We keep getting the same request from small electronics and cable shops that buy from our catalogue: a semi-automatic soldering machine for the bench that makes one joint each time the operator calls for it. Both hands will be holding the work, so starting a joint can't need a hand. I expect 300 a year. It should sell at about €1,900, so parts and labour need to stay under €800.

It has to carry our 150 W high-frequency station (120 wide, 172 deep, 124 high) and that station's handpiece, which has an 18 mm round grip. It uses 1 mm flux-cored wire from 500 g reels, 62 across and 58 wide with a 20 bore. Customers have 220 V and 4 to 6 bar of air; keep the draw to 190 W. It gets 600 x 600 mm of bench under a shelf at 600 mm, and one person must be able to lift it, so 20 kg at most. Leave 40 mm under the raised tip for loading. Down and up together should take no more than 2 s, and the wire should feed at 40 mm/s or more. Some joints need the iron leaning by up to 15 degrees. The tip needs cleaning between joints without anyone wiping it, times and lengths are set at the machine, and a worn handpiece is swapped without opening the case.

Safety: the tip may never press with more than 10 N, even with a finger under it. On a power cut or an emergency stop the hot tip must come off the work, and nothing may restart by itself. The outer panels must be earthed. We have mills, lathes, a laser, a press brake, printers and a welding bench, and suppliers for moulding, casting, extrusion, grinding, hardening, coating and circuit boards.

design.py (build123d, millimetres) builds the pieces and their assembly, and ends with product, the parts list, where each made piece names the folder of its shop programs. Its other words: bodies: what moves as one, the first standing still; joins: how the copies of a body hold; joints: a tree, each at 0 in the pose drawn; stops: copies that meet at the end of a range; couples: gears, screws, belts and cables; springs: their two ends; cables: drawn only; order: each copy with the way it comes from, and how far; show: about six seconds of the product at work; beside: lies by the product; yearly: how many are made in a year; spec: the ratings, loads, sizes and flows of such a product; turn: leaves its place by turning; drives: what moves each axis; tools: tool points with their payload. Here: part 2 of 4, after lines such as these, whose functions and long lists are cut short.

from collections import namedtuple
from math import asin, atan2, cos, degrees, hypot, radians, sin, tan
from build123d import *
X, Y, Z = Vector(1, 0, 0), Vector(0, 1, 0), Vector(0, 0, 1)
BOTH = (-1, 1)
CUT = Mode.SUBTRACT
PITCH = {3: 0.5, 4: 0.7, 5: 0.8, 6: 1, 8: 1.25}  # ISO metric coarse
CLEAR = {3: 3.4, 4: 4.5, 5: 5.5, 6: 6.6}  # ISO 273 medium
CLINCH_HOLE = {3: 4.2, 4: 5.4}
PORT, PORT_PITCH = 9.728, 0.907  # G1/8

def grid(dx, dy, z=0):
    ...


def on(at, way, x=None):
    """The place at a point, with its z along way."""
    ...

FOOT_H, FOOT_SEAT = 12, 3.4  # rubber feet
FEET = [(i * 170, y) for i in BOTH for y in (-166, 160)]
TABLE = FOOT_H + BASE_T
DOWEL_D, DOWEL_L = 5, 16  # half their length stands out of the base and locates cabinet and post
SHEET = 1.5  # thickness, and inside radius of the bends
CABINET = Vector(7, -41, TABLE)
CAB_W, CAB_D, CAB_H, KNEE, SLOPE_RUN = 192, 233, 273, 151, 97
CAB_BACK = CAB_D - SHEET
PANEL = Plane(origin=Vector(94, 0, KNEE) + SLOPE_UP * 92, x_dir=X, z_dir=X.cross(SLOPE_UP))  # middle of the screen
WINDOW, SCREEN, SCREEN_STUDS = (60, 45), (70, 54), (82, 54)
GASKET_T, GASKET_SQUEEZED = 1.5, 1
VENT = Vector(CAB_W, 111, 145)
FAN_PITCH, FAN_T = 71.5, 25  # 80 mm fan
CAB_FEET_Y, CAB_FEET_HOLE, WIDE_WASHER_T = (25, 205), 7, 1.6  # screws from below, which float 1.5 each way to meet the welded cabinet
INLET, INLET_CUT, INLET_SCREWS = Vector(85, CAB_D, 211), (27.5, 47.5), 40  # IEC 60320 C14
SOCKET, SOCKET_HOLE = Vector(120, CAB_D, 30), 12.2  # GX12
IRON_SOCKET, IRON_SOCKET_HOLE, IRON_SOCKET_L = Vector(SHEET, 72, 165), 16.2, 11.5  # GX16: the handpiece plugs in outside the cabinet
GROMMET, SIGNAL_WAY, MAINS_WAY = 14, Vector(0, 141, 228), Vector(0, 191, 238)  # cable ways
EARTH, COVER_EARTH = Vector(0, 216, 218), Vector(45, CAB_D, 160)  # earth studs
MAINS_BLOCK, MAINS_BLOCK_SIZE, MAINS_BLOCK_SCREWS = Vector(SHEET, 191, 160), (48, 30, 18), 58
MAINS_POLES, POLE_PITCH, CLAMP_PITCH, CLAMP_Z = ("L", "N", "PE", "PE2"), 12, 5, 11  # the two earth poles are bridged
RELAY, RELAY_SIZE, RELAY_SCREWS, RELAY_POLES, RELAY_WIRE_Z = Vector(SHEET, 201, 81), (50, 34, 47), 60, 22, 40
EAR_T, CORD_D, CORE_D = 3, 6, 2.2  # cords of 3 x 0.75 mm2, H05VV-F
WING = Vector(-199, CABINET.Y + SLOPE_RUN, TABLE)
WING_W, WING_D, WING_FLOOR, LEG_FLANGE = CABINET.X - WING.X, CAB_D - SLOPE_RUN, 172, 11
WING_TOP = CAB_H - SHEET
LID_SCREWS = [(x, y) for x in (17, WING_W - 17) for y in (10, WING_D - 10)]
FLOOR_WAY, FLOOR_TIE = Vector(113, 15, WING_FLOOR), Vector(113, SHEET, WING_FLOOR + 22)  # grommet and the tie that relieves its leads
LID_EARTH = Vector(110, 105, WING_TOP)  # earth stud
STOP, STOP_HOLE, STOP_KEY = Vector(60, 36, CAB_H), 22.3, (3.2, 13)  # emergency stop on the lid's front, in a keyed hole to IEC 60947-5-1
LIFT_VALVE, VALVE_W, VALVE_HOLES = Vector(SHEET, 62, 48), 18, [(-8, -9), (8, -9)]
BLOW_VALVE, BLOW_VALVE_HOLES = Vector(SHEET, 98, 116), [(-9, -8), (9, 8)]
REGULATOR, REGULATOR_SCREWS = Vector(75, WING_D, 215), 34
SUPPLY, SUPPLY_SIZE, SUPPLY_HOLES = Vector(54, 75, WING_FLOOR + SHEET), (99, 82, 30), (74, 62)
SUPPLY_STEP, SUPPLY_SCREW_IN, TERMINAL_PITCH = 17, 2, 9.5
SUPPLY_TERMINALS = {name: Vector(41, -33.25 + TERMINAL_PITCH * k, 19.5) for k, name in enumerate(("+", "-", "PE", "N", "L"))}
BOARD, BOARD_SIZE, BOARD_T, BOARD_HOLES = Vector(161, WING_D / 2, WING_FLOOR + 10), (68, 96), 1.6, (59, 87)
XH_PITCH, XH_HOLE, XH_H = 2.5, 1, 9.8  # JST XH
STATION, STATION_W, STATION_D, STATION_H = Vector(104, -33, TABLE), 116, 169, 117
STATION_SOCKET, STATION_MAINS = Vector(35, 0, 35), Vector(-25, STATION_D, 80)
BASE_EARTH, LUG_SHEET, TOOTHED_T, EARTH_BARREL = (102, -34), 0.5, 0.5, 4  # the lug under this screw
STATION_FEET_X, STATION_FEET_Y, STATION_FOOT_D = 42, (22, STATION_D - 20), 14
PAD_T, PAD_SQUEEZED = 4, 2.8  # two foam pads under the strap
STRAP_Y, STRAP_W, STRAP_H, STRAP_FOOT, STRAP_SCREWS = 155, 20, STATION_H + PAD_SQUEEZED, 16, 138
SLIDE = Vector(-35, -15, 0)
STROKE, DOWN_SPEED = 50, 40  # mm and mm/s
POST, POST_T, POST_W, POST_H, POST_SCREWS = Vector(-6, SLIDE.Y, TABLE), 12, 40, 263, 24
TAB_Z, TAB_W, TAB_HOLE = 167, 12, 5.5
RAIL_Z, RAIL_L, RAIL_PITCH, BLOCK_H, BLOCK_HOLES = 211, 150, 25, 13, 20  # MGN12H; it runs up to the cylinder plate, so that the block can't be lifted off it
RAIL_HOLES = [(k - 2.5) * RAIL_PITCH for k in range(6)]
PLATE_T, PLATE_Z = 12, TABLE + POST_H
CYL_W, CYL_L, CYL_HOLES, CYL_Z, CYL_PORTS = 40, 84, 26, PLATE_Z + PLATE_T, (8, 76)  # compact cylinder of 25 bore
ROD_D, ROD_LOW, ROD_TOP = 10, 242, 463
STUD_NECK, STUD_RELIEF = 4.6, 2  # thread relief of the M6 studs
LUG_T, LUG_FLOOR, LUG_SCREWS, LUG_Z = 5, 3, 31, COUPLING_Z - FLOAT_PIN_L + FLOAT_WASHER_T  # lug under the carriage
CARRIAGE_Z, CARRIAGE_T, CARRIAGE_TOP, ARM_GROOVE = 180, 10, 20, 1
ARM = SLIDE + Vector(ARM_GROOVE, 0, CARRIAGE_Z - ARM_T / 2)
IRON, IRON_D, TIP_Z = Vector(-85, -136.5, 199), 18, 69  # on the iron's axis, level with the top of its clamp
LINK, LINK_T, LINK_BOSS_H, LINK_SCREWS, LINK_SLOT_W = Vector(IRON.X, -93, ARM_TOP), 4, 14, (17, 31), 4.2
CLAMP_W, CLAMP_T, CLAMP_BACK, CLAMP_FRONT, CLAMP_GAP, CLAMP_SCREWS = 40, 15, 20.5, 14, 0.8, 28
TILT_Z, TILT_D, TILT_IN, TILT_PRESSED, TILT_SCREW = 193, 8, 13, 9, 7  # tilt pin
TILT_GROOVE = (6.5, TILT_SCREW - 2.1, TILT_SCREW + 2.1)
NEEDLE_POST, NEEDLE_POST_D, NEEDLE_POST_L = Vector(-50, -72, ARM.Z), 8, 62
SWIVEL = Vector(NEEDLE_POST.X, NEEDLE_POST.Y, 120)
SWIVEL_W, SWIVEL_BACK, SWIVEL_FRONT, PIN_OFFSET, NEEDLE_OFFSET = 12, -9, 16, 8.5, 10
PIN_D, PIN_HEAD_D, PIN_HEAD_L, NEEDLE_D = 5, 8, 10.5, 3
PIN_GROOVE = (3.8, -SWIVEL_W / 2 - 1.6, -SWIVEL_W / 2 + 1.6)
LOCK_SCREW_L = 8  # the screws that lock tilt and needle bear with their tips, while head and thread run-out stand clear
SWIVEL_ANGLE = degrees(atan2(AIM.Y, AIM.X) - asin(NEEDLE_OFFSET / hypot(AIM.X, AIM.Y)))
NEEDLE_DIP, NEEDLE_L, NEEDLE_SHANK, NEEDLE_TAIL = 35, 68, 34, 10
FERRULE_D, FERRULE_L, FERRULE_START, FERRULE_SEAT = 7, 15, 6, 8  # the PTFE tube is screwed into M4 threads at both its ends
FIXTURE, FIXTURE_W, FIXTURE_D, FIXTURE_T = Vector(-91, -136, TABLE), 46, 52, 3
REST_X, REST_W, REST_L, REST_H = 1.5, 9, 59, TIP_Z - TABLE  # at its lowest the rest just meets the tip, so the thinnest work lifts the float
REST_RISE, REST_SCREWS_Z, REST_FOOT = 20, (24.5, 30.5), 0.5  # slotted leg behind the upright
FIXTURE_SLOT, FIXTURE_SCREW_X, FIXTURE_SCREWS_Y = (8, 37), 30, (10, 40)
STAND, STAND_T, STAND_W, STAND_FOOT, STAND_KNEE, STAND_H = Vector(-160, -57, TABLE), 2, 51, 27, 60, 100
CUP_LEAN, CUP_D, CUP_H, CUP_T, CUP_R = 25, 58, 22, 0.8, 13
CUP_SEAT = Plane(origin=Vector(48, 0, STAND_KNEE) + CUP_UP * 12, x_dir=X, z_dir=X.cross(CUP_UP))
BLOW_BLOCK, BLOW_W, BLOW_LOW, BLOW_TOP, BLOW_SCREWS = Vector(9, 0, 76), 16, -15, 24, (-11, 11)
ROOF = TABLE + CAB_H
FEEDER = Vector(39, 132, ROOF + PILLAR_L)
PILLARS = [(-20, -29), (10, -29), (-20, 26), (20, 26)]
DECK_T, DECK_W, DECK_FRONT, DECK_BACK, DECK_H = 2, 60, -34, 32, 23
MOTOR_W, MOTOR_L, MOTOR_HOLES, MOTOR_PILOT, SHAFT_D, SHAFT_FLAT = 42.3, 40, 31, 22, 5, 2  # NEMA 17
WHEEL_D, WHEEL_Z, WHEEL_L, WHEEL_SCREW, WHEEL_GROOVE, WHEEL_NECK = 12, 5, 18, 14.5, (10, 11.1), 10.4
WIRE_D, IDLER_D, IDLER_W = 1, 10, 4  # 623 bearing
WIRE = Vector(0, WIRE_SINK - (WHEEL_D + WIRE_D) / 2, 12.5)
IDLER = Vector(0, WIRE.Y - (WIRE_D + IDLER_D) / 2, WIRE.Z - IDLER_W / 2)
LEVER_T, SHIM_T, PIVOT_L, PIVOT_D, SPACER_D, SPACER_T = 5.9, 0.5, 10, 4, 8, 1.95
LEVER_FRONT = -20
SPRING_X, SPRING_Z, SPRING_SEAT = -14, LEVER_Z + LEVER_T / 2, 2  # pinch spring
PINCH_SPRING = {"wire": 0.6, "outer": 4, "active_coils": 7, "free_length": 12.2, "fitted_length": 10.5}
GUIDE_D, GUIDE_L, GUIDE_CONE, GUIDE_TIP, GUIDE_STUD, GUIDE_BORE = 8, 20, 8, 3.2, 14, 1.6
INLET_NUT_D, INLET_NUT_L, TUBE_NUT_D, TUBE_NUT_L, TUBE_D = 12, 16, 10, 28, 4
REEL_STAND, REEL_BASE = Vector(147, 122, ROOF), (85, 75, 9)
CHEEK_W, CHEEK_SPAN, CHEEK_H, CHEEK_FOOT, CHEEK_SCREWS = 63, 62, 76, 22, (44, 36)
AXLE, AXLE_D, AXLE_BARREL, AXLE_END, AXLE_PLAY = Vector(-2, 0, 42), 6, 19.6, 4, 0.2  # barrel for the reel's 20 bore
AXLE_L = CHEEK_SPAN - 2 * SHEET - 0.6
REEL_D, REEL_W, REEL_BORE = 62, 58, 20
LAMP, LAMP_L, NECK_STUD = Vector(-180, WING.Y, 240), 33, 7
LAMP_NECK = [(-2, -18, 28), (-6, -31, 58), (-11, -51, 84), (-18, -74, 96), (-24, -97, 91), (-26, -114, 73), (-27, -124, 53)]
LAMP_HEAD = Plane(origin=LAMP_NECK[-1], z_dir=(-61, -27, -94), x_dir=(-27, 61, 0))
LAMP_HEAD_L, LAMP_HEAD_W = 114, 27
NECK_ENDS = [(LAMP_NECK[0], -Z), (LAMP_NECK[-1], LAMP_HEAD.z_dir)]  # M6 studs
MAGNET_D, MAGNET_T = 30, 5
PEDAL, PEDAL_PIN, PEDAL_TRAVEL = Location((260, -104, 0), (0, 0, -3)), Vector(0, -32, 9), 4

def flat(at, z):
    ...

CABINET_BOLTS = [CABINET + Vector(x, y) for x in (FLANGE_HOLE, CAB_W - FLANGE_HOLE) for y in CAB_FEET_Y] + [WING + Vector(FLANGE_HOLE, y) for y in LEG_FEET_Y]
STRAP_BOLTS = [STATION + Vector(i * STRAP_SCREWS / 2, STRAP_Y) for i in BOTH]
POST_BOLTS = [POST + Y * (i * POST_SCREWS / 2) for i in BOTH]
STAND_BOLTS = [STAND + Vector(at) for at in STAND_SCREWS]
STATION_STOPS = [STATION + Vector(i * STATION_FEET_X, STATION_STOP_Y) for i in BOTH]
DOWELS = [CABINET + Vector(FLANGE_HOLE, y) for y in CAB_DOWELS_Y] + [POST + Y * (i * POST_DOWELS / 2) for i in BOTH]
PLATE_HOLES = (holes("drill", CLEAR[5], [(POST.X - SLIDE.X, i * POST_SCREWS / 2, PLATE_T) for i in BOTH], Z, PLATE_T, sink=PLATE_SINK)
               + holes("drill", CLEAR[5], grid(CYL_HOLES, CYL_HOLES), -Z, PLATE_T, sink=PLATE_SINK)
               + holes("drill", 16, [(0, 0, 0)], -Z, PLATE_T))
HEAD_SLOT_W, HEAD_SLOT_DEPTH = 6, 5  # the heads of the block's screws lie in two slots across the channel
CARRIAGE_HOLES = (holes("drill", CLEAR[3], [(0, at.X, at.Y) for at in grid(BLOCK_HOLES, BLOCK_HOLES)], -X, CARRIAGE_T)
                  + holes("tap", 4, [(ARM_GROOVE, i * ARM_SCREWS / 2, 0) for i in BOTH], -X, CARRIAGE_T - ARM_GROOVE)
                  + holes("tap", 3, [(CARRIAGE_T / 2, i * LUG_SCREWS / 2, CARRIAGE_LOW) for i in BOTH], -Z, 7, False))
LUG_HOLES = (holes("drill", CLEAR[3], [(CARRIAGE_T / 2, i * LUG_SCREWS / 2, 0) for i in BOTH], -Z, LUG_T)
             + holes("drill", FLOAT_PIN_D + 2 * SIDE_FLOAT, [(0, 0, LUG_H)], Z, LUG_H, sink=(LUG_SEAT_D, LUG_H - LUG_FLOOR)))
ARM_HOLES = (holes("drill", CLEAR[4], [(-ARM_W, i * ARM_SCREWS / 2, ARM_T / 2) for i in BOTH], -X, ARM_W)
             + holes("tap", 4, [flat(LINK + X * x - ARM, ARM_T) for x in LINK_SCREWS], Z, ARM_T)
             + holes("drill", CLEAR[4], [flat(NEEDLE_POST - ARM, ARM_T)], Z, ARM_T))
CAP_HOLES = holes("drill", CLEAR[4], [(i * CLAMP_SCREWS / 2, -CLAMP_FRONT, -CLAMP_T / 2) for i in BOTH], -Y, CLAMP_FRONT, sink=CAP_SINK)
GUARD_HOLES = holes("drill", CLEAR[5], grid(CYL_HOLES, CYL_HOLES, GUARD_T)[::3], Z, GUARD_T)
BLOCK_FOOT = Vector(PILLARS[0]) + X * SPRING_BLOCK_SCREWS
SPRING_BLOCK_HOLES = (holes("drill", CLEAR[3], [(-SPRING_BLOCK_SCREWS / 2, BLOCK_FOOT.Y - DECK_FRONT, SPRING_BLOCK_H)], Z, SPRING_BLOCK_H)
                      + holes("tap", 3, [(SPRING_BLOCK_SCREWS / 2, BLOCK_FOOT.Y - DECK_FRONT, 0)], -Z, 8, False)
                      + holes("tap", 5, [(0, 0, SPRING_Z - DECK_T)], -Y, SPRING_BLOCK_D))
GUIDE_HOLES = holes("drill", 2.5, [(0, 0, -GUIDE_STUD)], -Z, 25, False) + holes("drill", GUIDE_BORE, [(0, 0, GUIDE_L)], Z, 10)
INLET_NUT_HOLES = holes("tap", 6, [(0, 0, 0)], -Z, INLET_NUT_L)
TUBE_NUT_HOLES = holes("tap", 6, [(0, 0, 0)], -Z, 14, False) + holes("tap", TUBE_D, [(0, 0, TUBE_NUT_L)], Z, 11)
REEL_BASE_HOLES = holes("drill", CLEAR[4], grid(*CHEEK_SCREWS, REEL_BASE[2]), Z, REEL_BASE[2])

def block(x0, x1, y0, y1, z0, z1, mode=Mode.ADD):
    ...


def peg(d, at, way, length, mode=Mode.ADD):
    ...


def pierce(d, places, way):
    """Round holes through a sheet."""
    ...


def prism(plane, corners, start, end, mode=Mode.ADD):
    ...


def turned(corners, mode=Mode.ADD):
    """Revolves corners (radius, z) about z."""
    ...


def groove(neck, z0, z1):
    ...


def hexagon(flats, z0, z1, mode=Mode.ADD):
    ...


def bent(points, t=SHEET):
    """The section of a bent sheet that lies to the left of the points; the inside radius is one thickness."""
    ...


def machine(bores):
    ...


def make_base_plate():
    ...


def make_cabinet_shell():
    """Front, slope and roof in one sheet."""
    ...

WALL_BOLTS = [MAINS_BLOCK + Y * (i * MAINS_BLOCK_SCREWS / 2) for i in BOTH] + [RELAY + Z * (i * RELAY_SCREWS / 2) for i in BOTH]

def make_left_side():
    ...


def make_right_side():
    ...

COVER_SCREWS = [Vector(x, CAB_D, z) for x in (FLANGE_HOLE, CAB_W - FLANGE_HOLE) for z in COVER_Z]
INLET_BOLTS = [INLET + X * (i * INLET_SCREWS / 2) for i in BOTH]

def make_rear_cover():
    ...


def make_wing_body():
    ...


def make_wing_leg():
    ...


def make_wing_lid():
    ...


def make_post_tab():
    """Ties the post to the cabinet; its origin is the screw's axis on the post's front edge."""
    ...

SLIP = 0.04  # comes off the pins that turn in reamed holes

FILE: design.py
def make_wire_guide():
    with BuildPart() as guide:
        turned([(0, -GUIDE_STUD), (2.3, -GUIDE_STUD), (3, 0.7 - GUIDE_STUD), (3, -STUD_RELIEF), (STUD_NECK / 2, -STUD_RELIEF), (STUD_NECK / 2, 0), (GUIDE_D / 2, 0),
                (GUIDE_D / 2, GUIDE_L - GUIDE_CONE), (GUIDE_TIP / 2, GUIDE_L), (0, GUIDE_L)])
        machine(GUIDE_HOLES)
    return guide.part


def guide_nut(d, length, bores, edge=0.5):
    with BuildPart() as nut:
        peg(d, (0, 0, 0), Z, length)
        chamfer(nut.edges().filter_by(GeomType.CIRCLE), edge)
        machine(bores)
    return nut.part


def make_inlet_nut():
    return guide_nut(INLET_NUT_D, INLET_NUT_L, INLET_NUT_HOLES)


def make_tube_nut():
    return guide_nut(TUBE_NUT_D, TUBE_NUT_L, TUBE_NUT_HOLES)


REEL_BASE_EDGE = 2


def make_reel_base():
    with BuildPart() as base:
        with BuildSketch():
            RectangleRounded(*REEL_BASE[:2], 6)
        extrude(amount=REEL_BASE[2])
        fillet(base.edges().group_by(Axis.Z)[-1], REEL_BASE_EDGE)
        machine(REEL_BASE_HOLES)
    return base.part


def reel_cheek(side):
    """The axle runs down the slanting slot and drops into a seat."""
    x, y, seat = CHEEK_W / 2, CHEEK_SPAN / 2, AXLE_D / 2 + AXLE_PLAY
    low = AXLE.Z + AXLE_PLAY
    with BuildPart() as cheek:
        prism(Plane.YZ, bent([(side * (y - CHEEK_FOOT), 0), (side * y, 0), (side * y, CHEEK_H)][::side]), -x, x)
        prism(Plane.XZ, [(-x, 0), (x, 0), (x, 55, 4), (22, 56, 4), (AXLE.X + seat, 46, 1), (AXLE.X + seat, low), (AXLE.X - seat, low), (AXLE.X - seat, 52, 3), (20, 64, 1), (20, CHEEK_H, 2), (-x, CHEEK_H, 3)],
              -y, y, Mode.INTERSECT)
        for d, at in ((2 * seat, (AXLE.X, low)), (3.5, (6 - x, CHEEK_H - 7)), (5, (AXLE.X, CHEEK_H - 6))):
            peg(d, (at[0], -y, at[1]), Y, CHEEK_SPAN, CUT)
        pierce(CLEAR[4], grid(*CHEEK_SCREWS), Z)
    return cheek.part


def make_front_cheek():
    return reel_cheek(-1)


def make_rear_cheek():
    return reel_cheek(1)


AXLE_TIP = AXLE_L / 2 + AXLE_END
AXLE_HALF = [(AXLE_BARREL / 2, AXLE_L / 2 - 1), (AXLE_BARREL / 2 - 1, AXLE_L / 2), (AXLE_D / 2, AXLE_L / 2), (AXLE_D / 2, AXLE_TIP - 0.5), (AXLE_D / 2 - 0.5, AXLE_TIP), (0, AXLE_TIP)]


def make_reel_axle():
    with BuildPart() as axle:
        turned([(r, -z) for r, z in AXLE_HALF[::-1]] + AXLE_HALF)
    return axle.part


# ---------------------------------------------------------------- Bought units

def ring(bore, d, height):
    with BuildPart() as part:
        peg(d, (0, 0, 0), Z, height)
        peg(bore, (0, 0, 0), Z, height, CUT)
    return part.part


def make_cylinder_body():
    half = CYL_W / 2
    with BuildPart() as body:
        with BuildSketch():
            RectangleRounded(CYL_W, CYL_W, 3)
            with PolarLocations(half, 3, 180, 270), GridLocations(0, 10, 1, 2):  # sensor grooves
                Rectangle(8, 4.5, mode=CUT)
            with GridLocations(CYL_HOLES, CYL_HOLES, 2, 2):
                Circle(2.1, mode=CUT)
            Circle(ROD_D / 2 + 0.05, mode=CUT)
        extrude(amount=CYL_L)
        peg(25, (0, 0, 10), Z, CYL_L - 20, CUT)
        for at in grid(CYL_HOLES, CYL_HOLES):
            peg(5, at, Z, 12, CUT)
            peg(5, at + Z * CYL_L, -Z, 12, CUT)
        for z in CYL_PORTS:
            peg(5, (0, half, z), -Y, 5, CUT)
    return body.part


def make_cylinder_rod():
    low = ROD_LOW - CYL_Z
    with BuildPart() as rod:
        peg(ROD_D, (0, 0, low), Z, CYL_L + 3 - low)
        peg(8, (0, 0, 0), Z, ROD_TOP - CYL_Z)
        chamfer(rod.edges().group_by(Axis.Z)[-1], 1)
        peg(24.9, (0, 0, CYL_L - 10 - STROKE), -Z, 13)
        peg(6, (0, 0, low), Z, 12, CUT)
        for i in BOTH:
            block(i * 4.5, i * ROD_D, -ROD_D, ROD_D, low, low + 6, CUT)
    return rod.part


ELBOW = Vector(19, 0, 8)


def make_flow_control(thread, stud, r, h):
    with BuildPart() as control:
        turned([(0, -stud), (thread / 2, -stud), (thread / 2, 0), (r, 0), (r, h), (2, h), (2, h + 6), (3.5, h + 6), (3.5, h + 12), (0, h + 12)])
        hexagon(8, h, h + 3)
        peg(9, ELBOW, -X, ELBOW.X)
        peg(TUBE_D, ELBOW, -X, 12, CUT)
    return control.part


def make_reed_switch():
    """Its tongue lies in a groove of the cylinder, where its own screw wedges it."""
    with BuildPart() as switch:
        block(0, 7, -5, 15, -11, 11)
        fillet(switch.edges().filter_by(Axis.X), 2)
        block(-4, 0, -2.25, 2.25, -11, 11)
        peg(5, (7, 0, 2), X, 2)
        block(8, 9, -2.5, 2.5, 1.6, 2.4, CUT)
    return switch.part


def rail_section(play):
    w, h = 6 + play, 8 + play
    half = [(w, 0), (w, 3.6), (w - 1, 4.6), (w - 1, 5.4), (w, 6.4), (w, h)]
    return half + [(-y, z) for y, z in half[::-1]]


def make_rail():
    with BuildPart() as rail:
        prism(Plane.YZ, rail_section(0), -RAIL_L / 2, RAIL_L / 2)
        with Locations(*[(x, 0, 8) for x in RAIL_HOLES]):
            CounterBoreHole(1.75, 3, 4.5)
    return rail.part


def make_rail_block():
    with BuildPart() as carriage:
        block(-16.2, 16.2, -13.5, 13.5, 3, BLOCK_H)
        prism(Plane.YZ, rail_section(0.05), -17, 17, CUT)
        for at in grid(BLOCK_HOLES, BLOCK_HOLES, BLOCK_H):
            peg(3, at, -Z, 4, CUT)
        for i in BOTH:
            peg(3, (-17, i * 10, 5.5), X, 34, CUT)
    return carriage.part


def make_ball_returns():
    """The block's two end caps and the return tubes between them."""
    with BuildPart() as returns:
        for i in BOTH:
            block(i * 16.2, i * 22.7, -13, 13, 3, BLOCK_H - 0.5)
            peg(3, (-17, i * 10, 5.5), X, 34)
        prism(Plane.YZ, rail_section(0.05), -23, 23, CUT)
    return returns.part


def spindle(corners):
    with BuildPart() as part:
        turned([(0, corners[0][1]), *corners, (0, corners[-1][1])])
    return part.part


def make_iron_handle():
    r = IRON_D / 2
    return spindle([(9.5, -52), (10.5, -50), (10.5, -41), (12.5, -40, 1), (12.5, -35, 1), (r, -32), (r, 0), (12.5, 0), (12.5, 3, 1), (10.2, 6, 3), (9.8, 35, 1), (8.5, 36), (8, 72)])


def make_iron_ring():
    return spindle([(8, 72), (7.4, 87)])


IRON_TOP = 120


def make_iron_boot():
    ribs = [(7.2 - 0.22 * k - dr, 87 + 4 * k + dz) for k in range(8) for dr, dz in ((0, 0), (0.1, 2.8), (0.9, 2.8), (0.9, 4))]
    return spindle(ribs + [(5.2, IRON_TOP)])


def make_iron_nut():
    return spindle([(7, -67), (9.5, -65), (9.5, -57), (7.5, -56), (7.5, -52)])


def make_iron_barrel():
    with BuildPart() as barrel:
        turned([(0, -113), (4.5, -113), (5.5, -112), (5.5, -67), (0, -67)])
        for z in (-74, -82):  # cooling holes
            for way in (X, -X, Y, -Y):
                peg(2.5, way * 4.5 + Z * z, way, 2, CUT)
    return barrel.part


def make_iron_tip():
    return spindle([(0.7, TIP_Z - IRON.Z), (3.4, -118), (3.4, -113)])


def make_needle():
    with BuildPart() as needle:
        turned([(0.6, -NEEDLE_TAIL), (NEEDLE_D / 2, -NEEDLE_TAIL), (NEEDLE_D / 2, NEEDLE_SHANK), (2.5, NEEDLE_SHANK + 1), (2.5, 44), (0.9, 46), (0.9, NEEDLE_L), (0.6, NEEDLE_L)])
    return needle.part


STATION_PANEL = [(-53, 15, 4), (53, 15, 4), (53, 113, 3), (34, 113, 30), (0, 123, 70), (-34, 113, 30), (-53, 113, 3)]


def make_station_case():
    x = STATION_W / 2
    with BuildPart() as case:
        prism(Plane.XZ, [(-x, 5, 4), (x, 5, 4), (x, STATION_H, 4), (-x, STATION_H, 4)], -STATION_D, -6)
        prism(Plane.XZ, [(-x - 2, 4, 5), (x + 2, 4, 5), (x + 2, 124, 5), (-x - 2, 124, 5)], -6, 3)  # bezel
        chamfer(case.faces().sort_by(Axis.Y)[0].edges(), 1.5)
        prism(Plane.XZ, STATION_PANEL, -1, 3, CUT)
        for i in BOTH:
            for z in (10, 118):
                peg(5, (i * 54, -3, z), Y, 3, CUT)
            for y in STATION_FEET_Y:
                peg(STATION_FOOT_D, (i * STATION_FEET_X, y, 0), Z, 5)
        with Locations(STATION_MAINS - Y * 8):  # IEC 60320 C14 inlet
            Box(24, 16, 16, mode=CUT)
    return case.part


def make_station_plug():
    with BuildPart() as plug:
        block(-13, 13, 0, 18, -12, 15)
        fillet(plug.edges().filter_by(Axis.Z), 3)
        block(-12.02, 12.02, -16, 0, -8.02, 8.02)
    return plug.part


STATION_KEYS, STATION_ROCKER = (2.5, 57), (-41, 35)


def make_station_panel():
    with BuildPart() as panel:
        prism(Plane.XZ, STATION_PANEL, -1, 0)
        with BuildSketch(Plane.XZ):
            with Locations((7, 90)):  # temperature display
                Rectangle(24, 12)
            with Locations((39, 68)):  # calibration point
                Circle(2)
        extrude(amount=-0.7, mode=CUT)
        with BuildSketch(Plane.XZ), Locations(STATION_ROCKER):
            Rectangle(21, 15)
        extrude(amount=1.5)
    return panel.part


def make_station_rocker():
    with BuildPart() as rocker:
        prism(Plane.XY, [(-8, 0), (-8, -1.5), (0, -2), (8, -5), (8, 0)], -5.5, 5.5)
    return rocker.part


def make_station_key():
    with BuildPart() as key:
        with BuildSketch(Plane.XZ):
            SlotOverall(13, 8)
        extrude(amount=2)
        fillet(key.faces().sort_by(Axis.Y)[0].edges(), 0.8)
    return key.part


def make_station_socket():
    return spindle([(10, 0), (10, 2), (8, 2), (8, 8)])


IRON_PLUG_L, IRON_SOCKET_BACK = 30, -12


def make_iron_socket():
    return spindle([(4.5, IRON_SOCKET_BACK), (4.5, -7.5), (8, -7.5), (8, -2.5), (9.5, -2.5), (9.5, 0), (8, 0), (8, IRON_SOCKET_L)])


def make_iron_plug():
    return spindle([(7, 10), (6.5, 18), (4, IRON_PLUG_L)])


def make_plug_ring():
    with BuildPart() as nut:
        turned([(8, 2.5), (9.2, 2.5), (9.2, 9), (8.2, 10), (0, 10), (0, 8), (8, 8)])
    return nut.part


def make_screen():
    with BuildPart() as screen:
        block(-SCREEN[0] / 2, SCREEN[0] / 2, -SCREEN[1] / 2, SCREEN[1] / 2, -6, -SHEET - GASKET_SQUEEZED)
    return screen.part


SCREEN_PLUG = Vector(-25, 0, -16)


def make_screen_board():
    with BuildPart() as board:
        block(-45, 45, -31, 31, -7.6, -6)
        pierce(3.2, grid(*SCREEN_STUDS, -7), Z)
        block(SCREEN_PLUG.X - 3, SCREEN_PLUG.X + 3, -6, 6, SCREEN_PLUG.Z, -7.6)
        block(-7, 7, -7, 7, -9, -7.6)
    return board.part


MOTOR_PLUG = Vector(0, MOTOR_W / 2 + 3, -28)


def make_feed_motor():
    with BuildPart() as motor:
        for top, length, corner in ((0, 8, 4.5), (-8, MOTOR_L - 17, 6), (9 - MOTOR_L, 9, 4.5)):  # cap, stator, cap
            with BuildSketch(Plane.XY.offset(top)) as section:
                Rectangle(MOTOR_W, MOTOR_W)
                chamfer(section.vertices(), corner)
            extrude(amount=-length)
        peg(MOTOR_PILOT, (0, 0, 0), Z, 2)
        peg(SHAFT_D + 0.1, (0, 0, 2), -Z, MOTOR_L - 2, CUT)
        peg(22.4, (0, 0, -8.8), -Z, 21.4, CUT)
        for at in grid(MOTOR_HOLES, MOTOR_HOLES):
            peg(3, at, -Z, 5, CUT)
        with Locations(MOTOR_PLUG - Z * 5):
            Box(14, 6, 10)
    return motor.part


def make_feed_rotor():
    with BuildPart() as rotor:
        peg(SHAFT_D, (0, 0, 24), -Z, 24 + MOTOR_L - 5)
        chamfer(rotor.edges().group_by(Axis.Z)[-1], 0.3)
        peg(22, (0, 0, -9), -Z, 21)
        block(-3, 3, SHAFT_FLAT, 3, 9, 24, CUT)
    return rotor.part


SOLDER_AHEAD, SOLDER_BEHIND = 30, 58


def make_solder_wire():
    """The length of wire that lies straight through the feeder."""
    return spindle([(WIRE_D / 2, -SOLDER_AHEAD), (WIRE_D / 2, SOLDER_BEHIND)])


def make_reel():
    half = [(14, REEL_W / 2 - 2.5), (REEL_D / 2, REEL_W / 2 - 2.5), (REEL_D / 2, REEL_W / 2), (REEL_BORE / 2, REEL_W / 2)]
    with BuildPart() as reel:
        turned([(r, -z) for r, z in half[::-1]] + half)
    return reel.part


WINDING_D = 52


def make_reel_winding():
    return ring(28, WINDING_D, REEL_W - 5)


def make_lamp_base():
    with BuildPart() as base:
        peg(38, (0, 0, 0), -Y, LAMP_L)
        fillet(base.faces().sort_by(Axis.Y)[0].edges(), 4)
        peg(13, LAMP_NECK[0], -Z, 14)
        peg(MAGNET_D + 0.1, (0, 0, 0), -Y, MAGNET_T, CUT)
        peg(6, LAMP_NECK[0], -Z, NECK_STUD + 1, CUT)
        block(-4.5, 4.5, -LAMP_L, 10 - LAMP_L, -6.5, 6.5, CUT)
    return base.part


def make_lamp_switch():
    with BuildPart() as switch:
        block(-5.5, 5.5, -1, 0, -7.5, 7.5)
        block(-4.52, 4.52, 0, 9, -6.52, 6.52)
        prism(Plane.YZ, [(-1, -5.5), (-1, 5.5), (-4, 5.5), (-2, 0), (-2, -5.5)], -4, 4)
    return switch.part


def make_lamp_neck():
    with BuildPart() as neck:
        with BuildLine() as path:
            Spline(*LAMP_NECK, tangents=(Z, LAMP_HEAD.z_dir))
        with BuildSketch(Plane(origin=LAMP_NECK[0])):
            Circle(3.3)
        sweep(path=path.wire())
        for at, way in NECK_ENDS:
            peg(6, at, way, NECK_STUD)
    return neck.part


def make_lamp_head():
    x = LAMP_HEAD_W / 2
    with BuildPart() as head:
        prism(Plane.XZ, [(-6, 0), (6, 0), (x, 8, 4), (x, LAMP_HEAD_L, 5), (-x, LAMP_HEAD_L, 5), (-x, 8, 4)], -9, 9)
        fillet(head.faces().sort_by(Axis.Y)[0].edges() + head.faces().sort_by(Axis.Y)[-1].edges(), 3)
        for i in BOTH:  # seam between housing and diffuser
            block(i * (x - 0.5), i * (x + 1), -0.3, 0.3, 0, LAMP_HEAD_L, CUT)
        peg(6, (0, 0, 0), Z, NECK_STUD + 1, CUT)
    return head.part


PEDAL_LEAD = Vector(0, 60, 9)


def make_pedal_base():
    with BuildPart() as base:
        prism(Plane.XY, [(-32, -41, 4), (32, -41, 4), (36, 0, 60), (36, 40, 4), (-36, 40, 4), (-36, 0, 60)], 0, 16)
        peg(4, PEDAL_PIN - X * 37.5, X, 75)
        peg(6, PEDAL_LEAD, -Y, 21)
    return base.part


def make_pedal_treadle():
    crown = [(-44, 3), (44, 17.5), (44, 30), (2, 38, 90), (-44, 24)]
    with BuildPart() as treadle:
        prism(Plane.XY, [(-35, -44, 6), (35, -44, 6), (39.5, 0, 60), (39.5, 44, 6), (-39.5, 44, 6), (-39.5, 0, 60)], 0, 40)
        prism(Plane.YZ, [(y * 1.05, *rest) for y, *rest in crown], -45, 45, Mode.INTERSECT)
        fillet([edge for edge in treadle.edges() if edge.bounding_box().min.Z > 22], 2)
        with BuildSketch(Plane.XY.offset(22)):  # thirteen grooves, in two bands
            for y, length in ((-20, 40), (27, 24)):
                with Locations((0, y)), GridLocations(5, 0, 13, 1):
                    Rectangle(1.2, length)
        extrude(amount=20, mode=CUT)
        prism(Plane.YZ, [(-40.5, 21), (40, 21), (40, 30), (2, 37, 90), (-40.5, 24.6)], -31, 31)
        prism(Plane.XY, [(-32.5, -42.5, 4), (32.5, -42.5, 4), (36.5, 0, 60), (36.5, 41.5, 4), (-36.5, 41.5, 4), (-36.5, 0, 60)], 0, 21.05, CUT)
        peg(4.2, PEDAL_PIN - X * 45, X, 90, CUT)
    return treadle.part


def make_lift_valve():
    """A 5/2 spool valve: outlets toward +y, supply and exhausts toward -y."""
    with BuildPart() as valve:
        block(-35, 42, -13.5, 13.5, 0, VALVE_W)
        for x, y in VALVE_HOLES:
            peg(3.3, (x, y, 0), Z, VALVE_W, CUT)
        for at, way in VALVE_PORTS:
            peg(PORT, at, -way, 8, CUT)
    return valve.part


VALVE_PORTS = [(Vector(x, 13.5 * side, VALVE_W / 2), Y * side) for x, side in ((-9.5, 1), (9.5, 1), (0, -1), (-16, -1), (16, -1))]
LIFT_COIL_LEAD = Vector(76, 27.5, VALVE_W / 2)


def make_lift_coil():
    with BuildPart() as solenoid:
        block(42, 68, -13.5, 12.5, 0.2, VALVE_W - 0.2)
        block(43, 68, 12.5, 38.5, 1, VALVE_W - 1)  # plug
        chamfer(solenoid.edges().filter_by(Axis.Y), 0.6)
        peg(13, LIFT_COIL_LEAD, -X, 8)
        peg(12, (68, 0, VALVE_W / 2), X, 4)
    return solenoid.part


BLOW_PORTS = [(Vector(i * 15, 0, VALVE_W / 2), X * i) for i in BOTH]
BLOW_COIL_LEAD = Vector(14, 0, 36)


def make_blow_valve():
    with BuildPart() as valve:
        block(-15, 15, -12, 12, 0, 20)
        for x, y in BLOW_VALVE_HOLES:
            peg(3, (x, y, 0), Z, 8, CUT)
        for at, way in BLOW_PORTS:
            peg(PORT, at, -way, 8, CUT)
    return valve.part


def make_blow_coil():
    with BuildPart() as solenoid:
        block(-14, 14, -11, 11, 20, 50)
        fillet(solenoid.edges().filter_by(Axis.Z), 3)
        peg(14, (0, 0, 50), Z, 6)
    return solenoid.part


REGULATOR_PORTS = [(Vector(i * 20, 30, -32), X * i) for i in BOTH]


def make_filter_regulator():
    with BuildPart() as unit:
        prism(Plane.YZ, bent([(0, 8), (0, -14), (48, -14)], 2), -25, 25)  # bracket
        block(-20, 20, 10, 50, -50, -14)
        peg(26, (0, 30, -12), Z, 40)  # knob
        peg(34, (0, 30, -50), -Z, 55)  # bowl
        fillet(unit.edges().group_by(Axis.Z)[0], 10)
        peg(8, (0, 30, -105), -Z, 12)  # drain
        peg(36, (0, 50, -32), Y, 20)  # gauge
        pierce(CLEAR[4], [(i * REGULATOR_SCREWS / 2, 0, 0) for i in BOTH], Y)
        for at, way in REGULATOR_PORTS:
            peg(PORT, at, -way, 8, CUT)
    return unit.part


FITTING_H = 16.7


def make_push_fitting(thread, flats, tube=TUBE_D):
    with BuildPart() as fitting:
        peg(thread, (0, 0, 0), -Z, 4 if thread == 5 else 6)
        hexagon(flats, 0, 5)
        peg(tube + 5.8, (0, 0, 5), Z, FITTING_H - 5)
        peg(tube, (0, 0, FITTING_H), -Z, 15, CUT)
        peg(2.5, (0, 0, -6), Z, 10, CUT)
    return fitting.part


TEE_RUN, TEE_H = 17, BLOW_VALVE.Y - LIFT_VALVE.Y - 13.5


def make_air_tee():
    with BuildPart() as tee:
        peg(PORT, (0, 0, 0), -Z, 6)
        hexagon(13, 0, 5)
        peg(9, (0, 0, 5), Z, TEE_H - 5)
        peg(10, (-TEE_RUN, 0, TEE_H), X, 2 * TEE_RUN)
        peg(TUBE_D, (-TEE_RUN, 0, TEE_H), X, 2 * TEE_RUN, CUT)
        peg(3, (0, 0, -6), Z, TEE_H + 6, CUT)
    return tee.part


def make_silencer():
    with BuildPart() as silencer:
        turned([(0, -6), (PORT / 2, -6), (PORT / 2, 4), (3.5, 10), (0, 10)])
        hexagon(12, 0, 4)
    return silencer.part


SUPPLY_END = SUPPLY_SIZE[0] / 2
BARRIERS = [SUPPLY_TERMINALS["+"].Y + TERMINAL_PITCH * (k - 0.5) for k in range(6)]


def make_power_supply():
    _, width, height = SUPPLY_SIZE
    edge = SUPPLY_END - SUPPLY_STEP
    with BuildPart() as supply:
        block(-SUPPLY_END, edge, -width / 2, width / 2, 0, height)
        block(-SUPPLY_END, SUPPLY_END, -width / 2, width / 2, 0, 1.5)
        block(edge, SUPPLY_END - 2, BARRIERS[0], BARRIERS[-1], 0, height - 13)
        for y in BARRIERS:
            block(edge, SUPPLY_END - 2, y - 0.75, y + 0.75, 0, height - 5)
        for at in SUPPLY_TERMINALS.values():
            peg(0.7 * TERMINAL_PITCH, at, -Z, 2.5)
        peg(5, (edge, width / 2 - 5, height / 2), X, 4)  # voltage trimmer
        with Locations((-SUPPLY_STEP / 2, 0, height)), GridLocations(8, 8, 8, 8):
            Cylinder(2.5, 2, mode=CUT)
        for at in grid(*SUPPLY_HOLES):
            peg(3, at, Z, SUPPLY_SCREW_IN, CUT)
    return supply.part


def make_terminal_cover():
    y0, y1, top = BARRIERS[0] - 0.75, BARRIERS[-1] + 0.75, SUPPLY_SIZE[2] - 0.5
    with BuildPart() as cover:
        block(SUPPLY_END - SUPPLY_STEP + 0.3, SUPPLY_END, y0, y1, top - 1.2, top)
        block(SUPPLY_END - 1.2, SUPPLY_END, y0, y1, top - 7, top)
    return cover.part


def make_header(poles):
    """A keyed board header with its plug in place."""
    with BuildPart() as header:
        half = (poles + 1) * XH_PITCH / 2
        block(-half, half, -3.4, 2.35, 0, 7)
        block(0.8 - half, half - 0.8, -2.6, 1.6, 7, XH_H)
        with Locations((0, 0, -1.7)), GridLocations(XH_PITCH, 0, poles, 1):
            Cylinder(0.45, 3.4)
    return header.part


def make_fan_frame():
    with BuildPart() as frame:
        with BuildSketch():
            RectangleRounded(80, 80, 4)
            Circle(38.2, mode=CUT)
            with GridLocations(FAN_PITCH, FAN_PITCH, 2, 2):
                Circle(2.15, mode=CUT)
        extrude(amount=FAN_T)
        with BuildSketch():
            Circle(17.5)
            for angle in (0, 90):
                Rectangle(78, 4, rotation=angle)
        extrude(amount=3)
        turned([(0, 3), (4, 3), (4, 16), (5, 16), (5, 18), (0, 18)])
    return frame.part


def make_fan_rotor():
    with BuildPart() as rotor:
        peg(35, (0, 0, 3.2), Z, 20)
        with Locations((0, 0, 14)), PolarLocations(26, 7):
            Box(21, 18, 1.2, rotation=(50, 0, 0))
        turned([(0, 3), (4.05, 3), (4.05, 15.9), (5.1, 15.9), (5.1, 18.1), (0, 18.1)], CUT)
    return rotor.part


INLET_TABS = {"L": Vector(-4, 17, -32), "N": Vector(4, 11, -32), "PE": Vector(0, -11.5, -32)}

def make_mains_inlet():
    with BuildPart() as inlet:
        prism(Plane.XY, [(15.5, -26, 2), (26, 0, 5), (15.5, 26, 2), (-15.5, 26, 2), (-26, 0, 5), (-15.5, -26, 2)], 0, 3)
        with BuildSketch():
            RectangleRounded(INLET_CUT[0] - 0.4, INLET_CUT[1] - 0.4, 2)
        extrude(amount=-24)
        prism(Plane.XY, [(-12.3, -21.8), (12.3, -21.8), (12.3, -10.2), (7.3, -5.2), (-7.3, -5.2), (-12.3, -10.2)], -13.5, 3, CUT)
        with Locations((-7, -15.5, -6.5), (7, -15.5, -6.5), (0, -11.5, -6.5)):
            Box(2, 4, 15)
        block(-12, 12, -3.7, 4.3, 2, 3, CUT)  # fuse drawer
        prism(Plane.XZ, [(-9, 3), (9, 3), (9, 6.5), (0, 4), (-9, 4)], -20, -8)  # rocker
        with Locations(*[at + Z * 4 for at in INLET_TABS.values()]):
            Box(0.8, 4.8, 8)
        pierce(CLEAR[3], [(i * INLET_SCREWS / 2, 0, 1.5) for i in BOTH], Z)
    return inlet.part


def eared(size, pitch):
    """A body on a foot that two M4 screws hold."""
    length, width, height = size
    block(-length / 2, length / 2, -width / 2, width / 2, 0, height)
    with BuildSketch() as foot:
        SlotCenterToCenter(pitch, 10)
        with GridLocations(pitch, 0, 2, 1):
            Circle(CLEAR[4] / 2, mode=CUT)
    extrude(foot.sketch, EAR_T)


def mains_clamp(pole, side, k):
    return Vector((MAINS_POLES.index(pole) - 1.5) * POLE_PITCH + k * CLAMP_PITCH / 2, side * MAINS_BLOCK_SIZE[1] / 2, CLAMP_Z)


def make_mains_block():
    """Four poles of four spring clamps, one for each core."""
    with BuildPart() as terminals:
        eared(MAINS_BLOCK_SIZE, MAINS_BLOCK_SCREWS)
        for pole in MAINS_POLES:
            for side in BOTH:
                for k in BOTH:
                    mouth = mains_clamp(pole, side, k)
                    peg(3, mouth, Y * -side, 2, CUT)
                    peg(3.5, (mouth.X, side * 8, MAINS_BLOCK_SIZE[2]), Z, 1)  # release button
    return terminals.part


def relay_clamp(end, k):
    """The line enters at the end +1, with the coil between its poles; the load leaves at the end -1."""
    return Vector(end * RELAY_SIZE[0] / 2, k * RELAY_POLES / 2, RELAY_WIRE_Z)


def make_heater_relay():
    with BuildPart() as relay:
        eared(RELAY_SIZE, RELAY_SCREWS)
        for end, k in ((1, -1), (1, 0), (1, 1), (-1, -1), (-1, 1)):
            peg(4, relay_clamp(end, k), X * -end, 2, CUT)
    return relay.part


STOP_D, STOP_NECK, STOP_RING_H, STOP_CLAMPS = 22, 13, 6, grid(38, 10, -39)


def make_stop_switch():
    with BuildPart() as switch:
        turned([(0, -STOP_NECK), (STOP_D / 2, -STOP_NECK), (STOP_D / 2, 0), (14.75, 0), (14.75, 11, 1.2), (0, 11)])
        block(0.1 - STOP_KEY[0] / 2, STOP_KEY[0] / 2 - 0.1, 0, STOP_KEY[1] - 0.2, 0.2 - SHEET, 0)
    return switch.part


def make_stop_contacts():
    """Two blocks with sunk screw terminals; they clip onto the switch behind the lid."""
    with BuildPart() as contacts:
        block(-14.75, 14.75, -14.75, 14.75, -STOP_NECK - 6, -STOP_NECK)
        block(-19, 19, -10, 10, -47, -STOP_NECK - 6)
        for at in STOP_CLAMPS:
            peg(4, at, X * -at.X, 2, CUT)
            peg(6.5, (0.75 * at.X, at.Y, -47), Z, 1, CUT)
    return contacts.part


def make_stop_head():
    return spindle([(9, 11), (9, 20), (20, 20, 1.5), (20, 39, 9)])


def make_pedal_socket():
    return spindle([(3, -10), (3, -6.5), (6, -6.5), (6, -2), (7.5, -2), (7.5, 0), (6, 0), (6, 9.5)])


PEDAL_PLUG_L = 36


def make_pedal_plug():
    with BuildPart() as plug:
        turned([(6, 4.5), (7.5, 4.5), (7.5, 14), (5.5, 14), (5.5, 28), (4, PEDAL_PLUG_L), (0, PEDAL_PLUG_L), (0, 9.5), (6, 9.5)])
    return plug.part


def make_earth_tag(barrel):
    with BuildPart() as tag:
        peg(8, (0, 0, 0), Z, LUG_SHEET)
        block(0, 8, -2, 2, 0, LUG_SHEET)
        peg(barrel, (7, 0, barrel / 2), X, 12)
        peg(4.3, (0, 0, 0), Z, LUG_SHEET, CUT)
    return tag.part


def make_grommet(hole, bore, d):
    """The sheet lies below z = 0."""
    with BuildPart() as grommet:
        turned([(bore / 2, 2, 0.4), (d / 2, 2, 0.8), (d / 2, 0, 0.8), (hole / 2, 0), (hole / 2, -SHEET), (d / 2, -SHEET, 0.8), (d / 2, -SHEET - 2, 0.8), (bore / 2, -SHEET - 2, 0.4)])
    return grommet.part


def make_tie_mount():
    with BuildPart() as mount:
        block(-10, 10, -10, 10, 0, 1)
        for i in BOTH:
            block(-4, 4, i * 4, i * 6, 1, 4)
        block(-2, 2, -6, 6, 1, 2.6, CUT)
    return mount.part


def make_strap_pad():
    with BuildPart() as pad:
        block(-STRAP_W / 2, STRAP_W / 2, -STRAP_W / 2, STRAP_W / 2, -PAD_T, 0)
    return pad.part


def make_foot():
    with BuildPart() as foot:
        turned([(2.65, 0), (12.5, 0), (10.5, -FOOT_H, 1), (5.5, -FOOT_H), (5.5, -FOOT_SEAT), (2.65, -FOOT_SEAT)])
    return foot.part


# ---------------------------------------------------------------- Standard fasteners

def make_screw(name):
    """ISO 4762 cap screw, ISO 7380 button head or ISO 4026 set screw, by its name."""
    standard, size = name.split(" M")
    d, length = map(int, size.split("x"))
    with BuildPart() as screw:
        peg(d, (0, 0, 0), -Z, length)
        chamfer(screw.edges().group_by(Axis.Z)[0], 0.12 * d)
        if standard == "ISO4762":
            peg({3: 5.5, 4: 7, 5: 8.5, 6: 10}[d], (0, 0, 0), Z, d)
            chamfer(screw.edges().group_by(Axis.Z)[-1], 0.1 * d)
            hexagon({3: 2.5, 4: 3, 5: 4, 6: 5}[d], 0.45 * d, d, CUT)
        elif standard == "ISO7380":
            turned([(0, 0), (0.95 * d, 0), (0.95 * d, 0.2 * d, 0.2 * d), (0.42 * d, 0.55 * d), (0, 0.55 * d)])
            hexagon({3: 2, 4: 2.5, 5: 3}[d], 0.2 * d, d, CUT)
        else:
            hexagon(d / 2, -0.4 * d, 0, CUT)
    return screw.part


def make_shoulder_screw(d, length, thread, stud, head, head_h):
    """The shoulder's foot is z = 0."""
    with BuildPart() as screw:
        peg(thread, (0, 0, 0), -Z, stud)
        groove(0.75 * thread, -3 * PITCH[thread], 0)
        peg(d - 0.01, (0, 0, 0), Z, length)
        peg(head, (0, 0, length), Z, head_h)
        hexagon(d / 2, length + head_h / 2, length + head_h, CUT)
    return screw.part


def make_nut(d, flats, height):
    with BuildPart() as nut:
        hexagon(flats, 0, height)
        turned([(d / 2, 0), (flats / 2, 0), (0.6 * flats, 0.06 * flats), (0.6 * flats, height - 0.06 * flats), (flats / 2, height), (d / 2, height)], Mode.INTERSECT)
    return nut.part


def make_lock_nut(d, flats, height):
    """ISO 10511, with a nylon insert."""
    body = make_nut(d, flats, height)
    with BuildPart() as nut:
        add(body)
        turned([(d / 2, height), (0.475 * flats, height), (0.4 * flats, d + 1), (d / 2, d + 1)])
    return nut.part


def make_clinch_nut(d):
    body, height = {3: (6.3, 1.5), 4: (7.9, 2)}[d]
    with BuildPart() as nut:
        turned([(d / 2, -0.9), (CLINCH_HOLE[d] / 2, -0.9), (CLINCH_HOLE[d] / 2, 0), (body / 2, 0), (body / 2, height), (d / 2, height)])
    return nut.part


def make_stud(d, length):
    return spindle([(d / 2, 0), (d / 2, length - 0.5), (d / 2 - 0.45, length)])


def make_dowel(d, length):
    return spindle([(d / 2 - 0.2, 0), (d / 2, 0.2), (d / 2, length - 0.2), (d / 2 - 0.2, length)])


# ---------------------------------------------------------------- Places

def spot(place, at):
    """A point of a placed piece."""
    return (place * Pos(Vector(at))).position


def heading(place, way=Z):
    return spot(place, way) - place.position


WASHER_T = 0.8
AT_PANEL = Pos(CABINET) * PANEL.location
AT_FAN = on(CABINET + VENT - X * SHEET, -X, Y)
AT_INLET = on(CABINET + INLET, Y, -X)
AT_SOCKET = on(CABINET + SOCKET - Y * SHEET, Y)
AT_EARTH, AT_COVER_EARTH, AT_LID_EARTH = EARTHS = on(CABINET + EARTH + X * SHEET, X, -Z), on(CABINET + COVER_EARTH - Y * SHEET, -Y, X), on(WING + LID_EARTH, -Z, -X)
AT_BASE_EARTH = on((*BASE_EARTH, TABLE + TOOTHED_T), Z, Y)
AT_STOP = Pos(WING + STOP)
AT_MAINS_BLOCK, AT_RELAY = on(CABINET + MAINS_BLOCK, X, Y), on(CABINET + RELAY, X, Z)
AT_IRON_SOCKET = on(CABINET + IRON_SOCKET, -X)
AT_IRON_PLUGS = [on(STATION + STATION_SOCKET, -Y), AT_IRON_SOCKET * Pos(0, 0, IRON_SOCKET_L - 8)]
AT_REST = Pos(FIXTURE + Vector(REST_X + REST_W / 2, FIXTURE_D))
TIES = {  # the piece that it sticks to, and its place, with x along the lead
    "handpiece": ("Post-1", on((POST.X + POST_T / 2, POST.Y + 4, 245), X, Z)),
    "outside": ("Right side-1", on(CABINET + Vector(CAB_W, CAB_D - 16, 105), X, Z)),
    "floor": ("Wing body-1", on(WING + FLOOR_TIE, Y, Z)),
    "bay": ("Base plate-1", on(CABINET + Vector(163, 28), Z, Y)),
    "extension": ("Right side-1", on(CABINET + Vector(CAB_W - SHEET, 58, 60), -X, Z)),
    "mains": ("Left side-1", on(CABINET + Vector(SHEET, 166, 226), X, -Z)),
    "wing": ("Wing body-1", on(WING + Vector(152, WING_D - SHEET, MAINS_WAY.Z), -Y, -X)),
    "supply": ("Wing body-1", on(WING + Vector(115, WING_D - SHEET, 210), -Y, -Z)),
    "inlet": ("Rear cover-1", on(CABINET + Vector(128, CAB_BACK, 150), -Y, -Z)),
    "station": ("Base plate-1", on(CABINET + Vector(74, 209), Z, X)),
}
AT_SUPPLY, AT_BOARD, AT_REGULATOR = Pos(WING + SUPPLY), Pos(WING + BOARD), Pos(WING + REGULATOR)
AT_LIFT_VALVE, AT_BLOW_VALVE = on(WING + LIFT_VALVE, X, Z), on(WING + BLOW_VALVE, X, Z)
AT_TEE = AT_LIFT_VALVE * on(*VALVE_PORTS[2], X)
AT_FITTINGS = [AT_LIFT_VALVE * on(*VALVE_PORTS[0]), AT_BLOW_VALVE * on(*BLOW_PORTS[0]), AT_REGULATOR * on(*REGULATOR_PORTS[0])]
# In the outlet that is open at rest, it meters the air into the cylinder's lower end, so that the head rises gently when air is let on
AT_LIFT_THROTTLE = AT_LIFT_VALVE * on(*VALVE_PORTS[1], Z)
AT_THROTTLE = AT_BLOW_VALVE * on(*BLOW_PORTS[1], Vector(0, 2, 1))
POST_FACE = Vector(POST.X - POST_T / 2, POST.Y, 0)
AT_RAIL, AT_BLOCK = on(POST_FACE + Z * RAIL_Z, -X, Z), on(POST_FACE + Z * CARRIAGE_Z, -X, Z)
AT_TAB = Pos(POST.X, POST.Y - POST_W / 2, TAB_Z)
AT_PLATE, AT_CYLINDER, AT_CARRIAGE, AT_LUG = (Pos(SLIDE + Z * z) for z in (PLATE_Z, CYL_Z, CARRIAGE_Z, LUG_Z))
AT_FLOW_CONTROLS = [AT_CYLINDER * on((0, CYL_W / 2, z), Y, way) for z, way in zip(CYL_PORTS, (Vector(-2, 0, 1), Vector(-2, 0, -1)))]
AT_REED = AT_CYLINDER * Pos(CYL_W / 2, -5, 64)
AT_GUARD = AT_CYLINDER * Pos(0, 0, CYL_L)
AT_SWIVEL = Location(SWIVEL, (0, 0, SWIVEL_ANGLE))
AT_PIN = AT_SWIVEL * Pos(PIN_OFFSET, SWIVEL_W / 2, 0) * Rot(0, NEEDLE_DIP, 0) * on((0, 0, 0), Y, X)
AT_NEEDLE = AT_PIN * on((0, 0, NEEDLE_OFFSET - SWIVEL_W / 2), X)
AT_FERRULE = AT_NEEDLE * on(Z * -FERRULE_START, -Z)
AT_CUP = Pos(STAND) * CUP_SEAT.location
AT_BLOW_FITTING = on(STAND + BLOW_BLOCK, Y, X)
AT_GUIDES = [on(FEEDER + WIRE + X * (i * (DECK_W / 2 - DECK_T)), X * -i) for i in BOTH]
AT_SPRING_BLOCK = Pos(FEEDER + Vector(SPRING_X, DECK_FRONT, DECK_T))
SPRING_END = FEEDER + Vector(SPRING_X, LEVER_FRONT + SPRING_SEAT, SPRING_Z)
SPRING_START = SPRING_END - Y * PINCH_SPRING["fitted_length"]
CHEEKS = REEL_STAND + Z * REEL_BASE[2]
AT_REEL = on(CHEEKS + AXLE, Y)
TILT = Vector(IRON.X, IRON.Y + CLAMP_BACK, TILT_Z)
REGULATOR_BOLTS = [WING + REGULATOR + X * (i * REGULATOR_SCREWS / 2) for i in BOTH]


def seats(place, bores):
    """Where the heads of the screws in these holes bear."""
    return [place * on(hole.at - hole.way * (hole.sink[1] if hole.sink else 0), hole.way) for hole in bores]


SCREWS = {
    "Foot screw": ("ISO7380 M5x12", [on((*at, FOOT_H - FOOT_SEAT), -Z) for at in FEET]),
    "Cabinet screw": ("ISO4762 M4x20", [on(flat(at, FOOT_H - WIDE_WASHER_T), -Z) for at in CABINET_BOLTS]),
    "Strap screw": ("ISO4762 M4x10", [on(at + Z * SHEET, Z) for at in STRAP_BOLTS]),
    "Base earth screw": ("ISO7380 M4x8", [AT_BASE_EARTH * Pos(0, 0, LUG_SHEET)]),
    "Station stop": ("ISO4762 M4x10", [Pos(at) for at in STATION_STOPS]),
    "Wall screw": ("ISO7380 M4x8", [on(CABINET + at + X * EAR_T, X) for at in WALL_BOLTS]),
    "Cover screw": ("ISO7380 M3x6", [on(CABINET + at, Y) for at in COVER_SCREWS]),
    "Inlet screw": ("ISO7380 M3x8", [on(CABINET + at + Y * 3, Y) for at in INLET_BOLTS]),
    "Lid screw": ("ISO7380 M3x6", [on(WING + Vector(*at, CAB_H), Z) for at in LID_SCREWS]),
    "Screen screw": ("ISO7380 M3x6", [AT_PANEL * on(at, -Z) for at in grid(*SCREEN_STUDS, -7.6)]),
    "Supply screw": ("ISO7380 M3x4", [AT_SUPPLY * on(at, -Z) for at in grid(*SUPPLY_HOLES, -SHEET - WASHER_T)]),  # it enters 1.7: the supply allows 2 at most
    "Board screw": ("ISO7380 M3x6", [AT_BOARD * Pos(at) for at in grid(*BOARD_HOLES, BOARD_T)]),
    "Lift valve screw": ("ISO4762 M3x25", [AT_LIFT_VALVE * on((*at, -SHEET), -Z) for at in VALVE_HOLES]),
    "Blow valve screw": ("ISO7380 M3x8", [AT_BLOW_VALVE * on((*at, -SHEET), -Z) for at in BLOW_VALVE_HOLES]),
    "Regulator screw": ("ISO7380 M4x8", [on(at + Y * 2, Y) for at in REGULATOR_BOLTS]),
    "Post screw": ("ISO4762 M6x25", [on(flat(at, FOOT_H), -Z) for at in POST_BOLTS]),
    "Tab screw": ("ISO4762 M4x10", [AT_TAB * on(Y * -(SHEET + WASHER_T), -Y)]),
    "Rail screw": ("ISO4762 M3x10", [AT_RAIL * Pos(x, 0, 3.5) for x in RAIL_HOLES]),
    "Plate screw": ("ISO4762 M5x16", seats(AT_PLATE, PLATE_HOLES[:2])),
    "Cylinder screw": ("ISO4762 M5x16", seats(AT_PLATE, PLATE_HOLES[2:6])),
    "Guard screw": ("ISO4762 M5x12", seats(AT_GUARD, GUARD_HOLES)),
    "Carriage screw": ("ISO4762 M3x8", seats(AT_CARRIAGE * Pos(X * HEAD_SLOT_DEPTH), CARRIAGE_HOLES[:4])),  # with thread locker, like the lug and arm screws and the float pin
    "Lug screw": ("ISO4762 M3x10", seats(AT_LUG, LUG_HOLES[:2])),
    "Arm screw": ("ISO4762 M4x20", seats(Pos(ARM), ARM_HOLES[:2])),
    "Link screw": ("ISO4762 M4x16", [Pos(LINK + Vector(x, 0, LINK_T + WASHER_T)) for x in LINK_SCREWS]),
    "Tilt screw": (f"ISO7380 M4x{LOCK_SCREW_L}", [Pos(TILT + Vector(0, TILT_SCREW, TILT_GROOVE[0] / 2 + LOCK_SCREW_L))]),
    "Clamp screw": ("ISO4762 M4x20", seats(Pos(IRON), CAP_HOLES)),
    "Needle post screw": ("ISO4762 M4x20", seats(Pos(ARM), ARM_HOLES[4:])),
    "Swivel screw": (f"ISO4762 M3x{LOCK_SCREW_L}", [AT_SWIVEL * on(X * -((NEEDLE_POST_D - SLIP) / 2 + LOCK_SCREW_L), -X)]),
    "Pitch screw": (f"ISO4762 M3x{LOCK_SCREW_L}", [AT_SWIVEL * on(X * (PIN_OFFSET + PIN_GROOVE[0] / 2 + LOCK_SCREW_L), X)]),
    "Needle screw": (f"ISO4762 M3x{LOCK_SCREW_L}", [AT_PIN * Pos(0, 0, NEEDLE_OFFSET - SWIVEL_W / 2 + NEEDLE_D / 2 + LOCK_SCREW_L)]),
    "Fixture screw": ("ISO7380 M4x10", [Pos(FIXTURE + Vector(FIXTURE_SCREW_X, y, FIXTURE_T + WASHER_T)) for y in FIXTURE_SCREWS_Y]),
    "Rest screw": ("ISO4762 M3x6", [AT_REST * on((0, FIXTURE_T, z), Y) for z in REST_SCREWS_Z]),
    "Stand screw": ("ISO4762 M4x10", [Pos(at + Z * STAND_T) for at in STAND_BOLTS]),
    "Cup screw": ("ISO7380 M4x8", [AT_CUP * Pos(0, 0, CUP_T)]),
    "Blow block screw": ("ISO7380 M3x8", [on(STAND + BLOW_BLOCK + Vector(0, STAND_T, z), Y) for z in BLOW_SCREWS]),
    "Pillar screw": ("ISO7380 M3x8", [on(flat(FEEDER + Vector(at), ROOF - SHEET), -Z) for at in PILLARS]),
    "Deck screw": ("ISO7380 M3x8", [Pos(FEEDER + Vector(*at, DECK_T)) for at in PILLARS[1:]]),
    "Motor screw": ("ISO7380 M3x6", [Pos(FEEDER + at) for at in grid(MOTOR_HOLES, MOTOR_HOLES, DECK_T)]),
    "Spring block screw": ("ISO4762 M3x25", seats(AT_SPRING_BLOCK, SPRING_BLOCK_HOLES[:1])),
    "Block foot screw": ("ISO7380 M3x8", [on(FEEDER + BLOCK_FOOT, -Z)]),
    "Pinch screw": ("ISO4026 M5x10", [on(SPRING_START - Y * 10, -Y)]),
    "Wheel screw": ("ISO4026 M3x4", [on(FEEDER + Vector(0, SHAFT_FLAT + 4, WHEEL_Z + WHEEL_SCREW), Y)]),  # with thread locker
    "Idler screw": ("ISO7380 M3x10", [Pos(FEEDER + IDLER + Z * (IDLER_W + SHIM_T))]),  # with thread locker
    "Cheek screw": ("ISO4762 M4x16", [Pos(REEL_STAND + hole.at + Z * SHEET) for hole in REEL_BASE_HOLES]),
}


def screws(name):
    size, places = SCREWS[name]
    return several(make_screw(size), places)


def several(piece, places):
    return [place * piece for place in places]


if __name__ == "__main__":
    washer, nut_m3, nut_m4 = ring(4.3, 9, WASHER_T), make_nut(3, 5.5, 2.4), make_nut(4, 7, 3.2)
    clinch_m3, clinch_m4, lock_m3, lock_m4 = make_clinch_nut(3), make_clinch_nut(4), make_lock_nut(3, 5.5, 2.4), make_lock_nut(4, 7, 3.2)
    throttle = make_flow_control(PORT, 6, 7, 17)
    assembly = Compound(children=[
        Pos(0, 0, FOOT_H) * make_base_plate(),  # Base plate-1
        *several(make_foot(), [Pos(*at, FOOT_H) for at in FEET]),  # Foot
        *screws("Foot screw"),  # Foot screw
        *several(make_dowel(DOWEL_D, DOWEL_L), [Pos(at - Z * (DOWEL_L / 2)) for at in DOWELS]),  # Dowel
        Pos(CABINET) * make_cabinet_shell(),  # Cabinet shell-1
        Pos(CABINET) * make_left_side(),  # Left side-1
        Pos(CABINET + X * CAB_W) * make_right_side(),  # Right side-1
        Pos(CABINET + Y * CAB_D) * make_rear_cover(),  # Rear cover-1
        Pos(WING) * make_wing_body(),  # Wing body-1
        Pos(WING) * make_wing_leg(),  # Wing leg-1
        Pos(WING + Z * WING_TOP) * make_wing_lid(),  # Wing lid-1
        AT_TAB * make_post_tab(),  # Post tab-1
        *several(clinch_m4, [Pos(at + Z * SHEET) for at in CABINET_BOLTS]),  # Foot clinch nut
        *several(clinch_m3, [on(CABINET + at - Y * (2 * SHEET), -Y) for at in COVER_SCREWS]),  # Cover clinch nut
        *several(clinch_m3, [on(WING + Vector(*at, WING_TOP - SHEET), -Z) for at in LID_SCREWS]),  # Lid clinch nut
        *several(clinch_m4, [on(at - Y * SHEET, -Y) for at in REGULATOR_BOLTS]),  # Regulator clinch nut
        *several(clinch_m4, [on(CABINET + at - X * SHEET, -X) for at in WALL_BOLTS]),  # Wall clinch nut
        *several(ring(4.3, 12, WIDE_WASHER_T), [on(flat(at, FOOT_H), -Z) for at in CABINET_BOLTS]),  # Cabinet washer
        *screws("Cabinet screw"),  # Cabinet screw
        *screws("Cover screw"),  # Cover screw
        *screws("Lid screw"),  # Lid screw
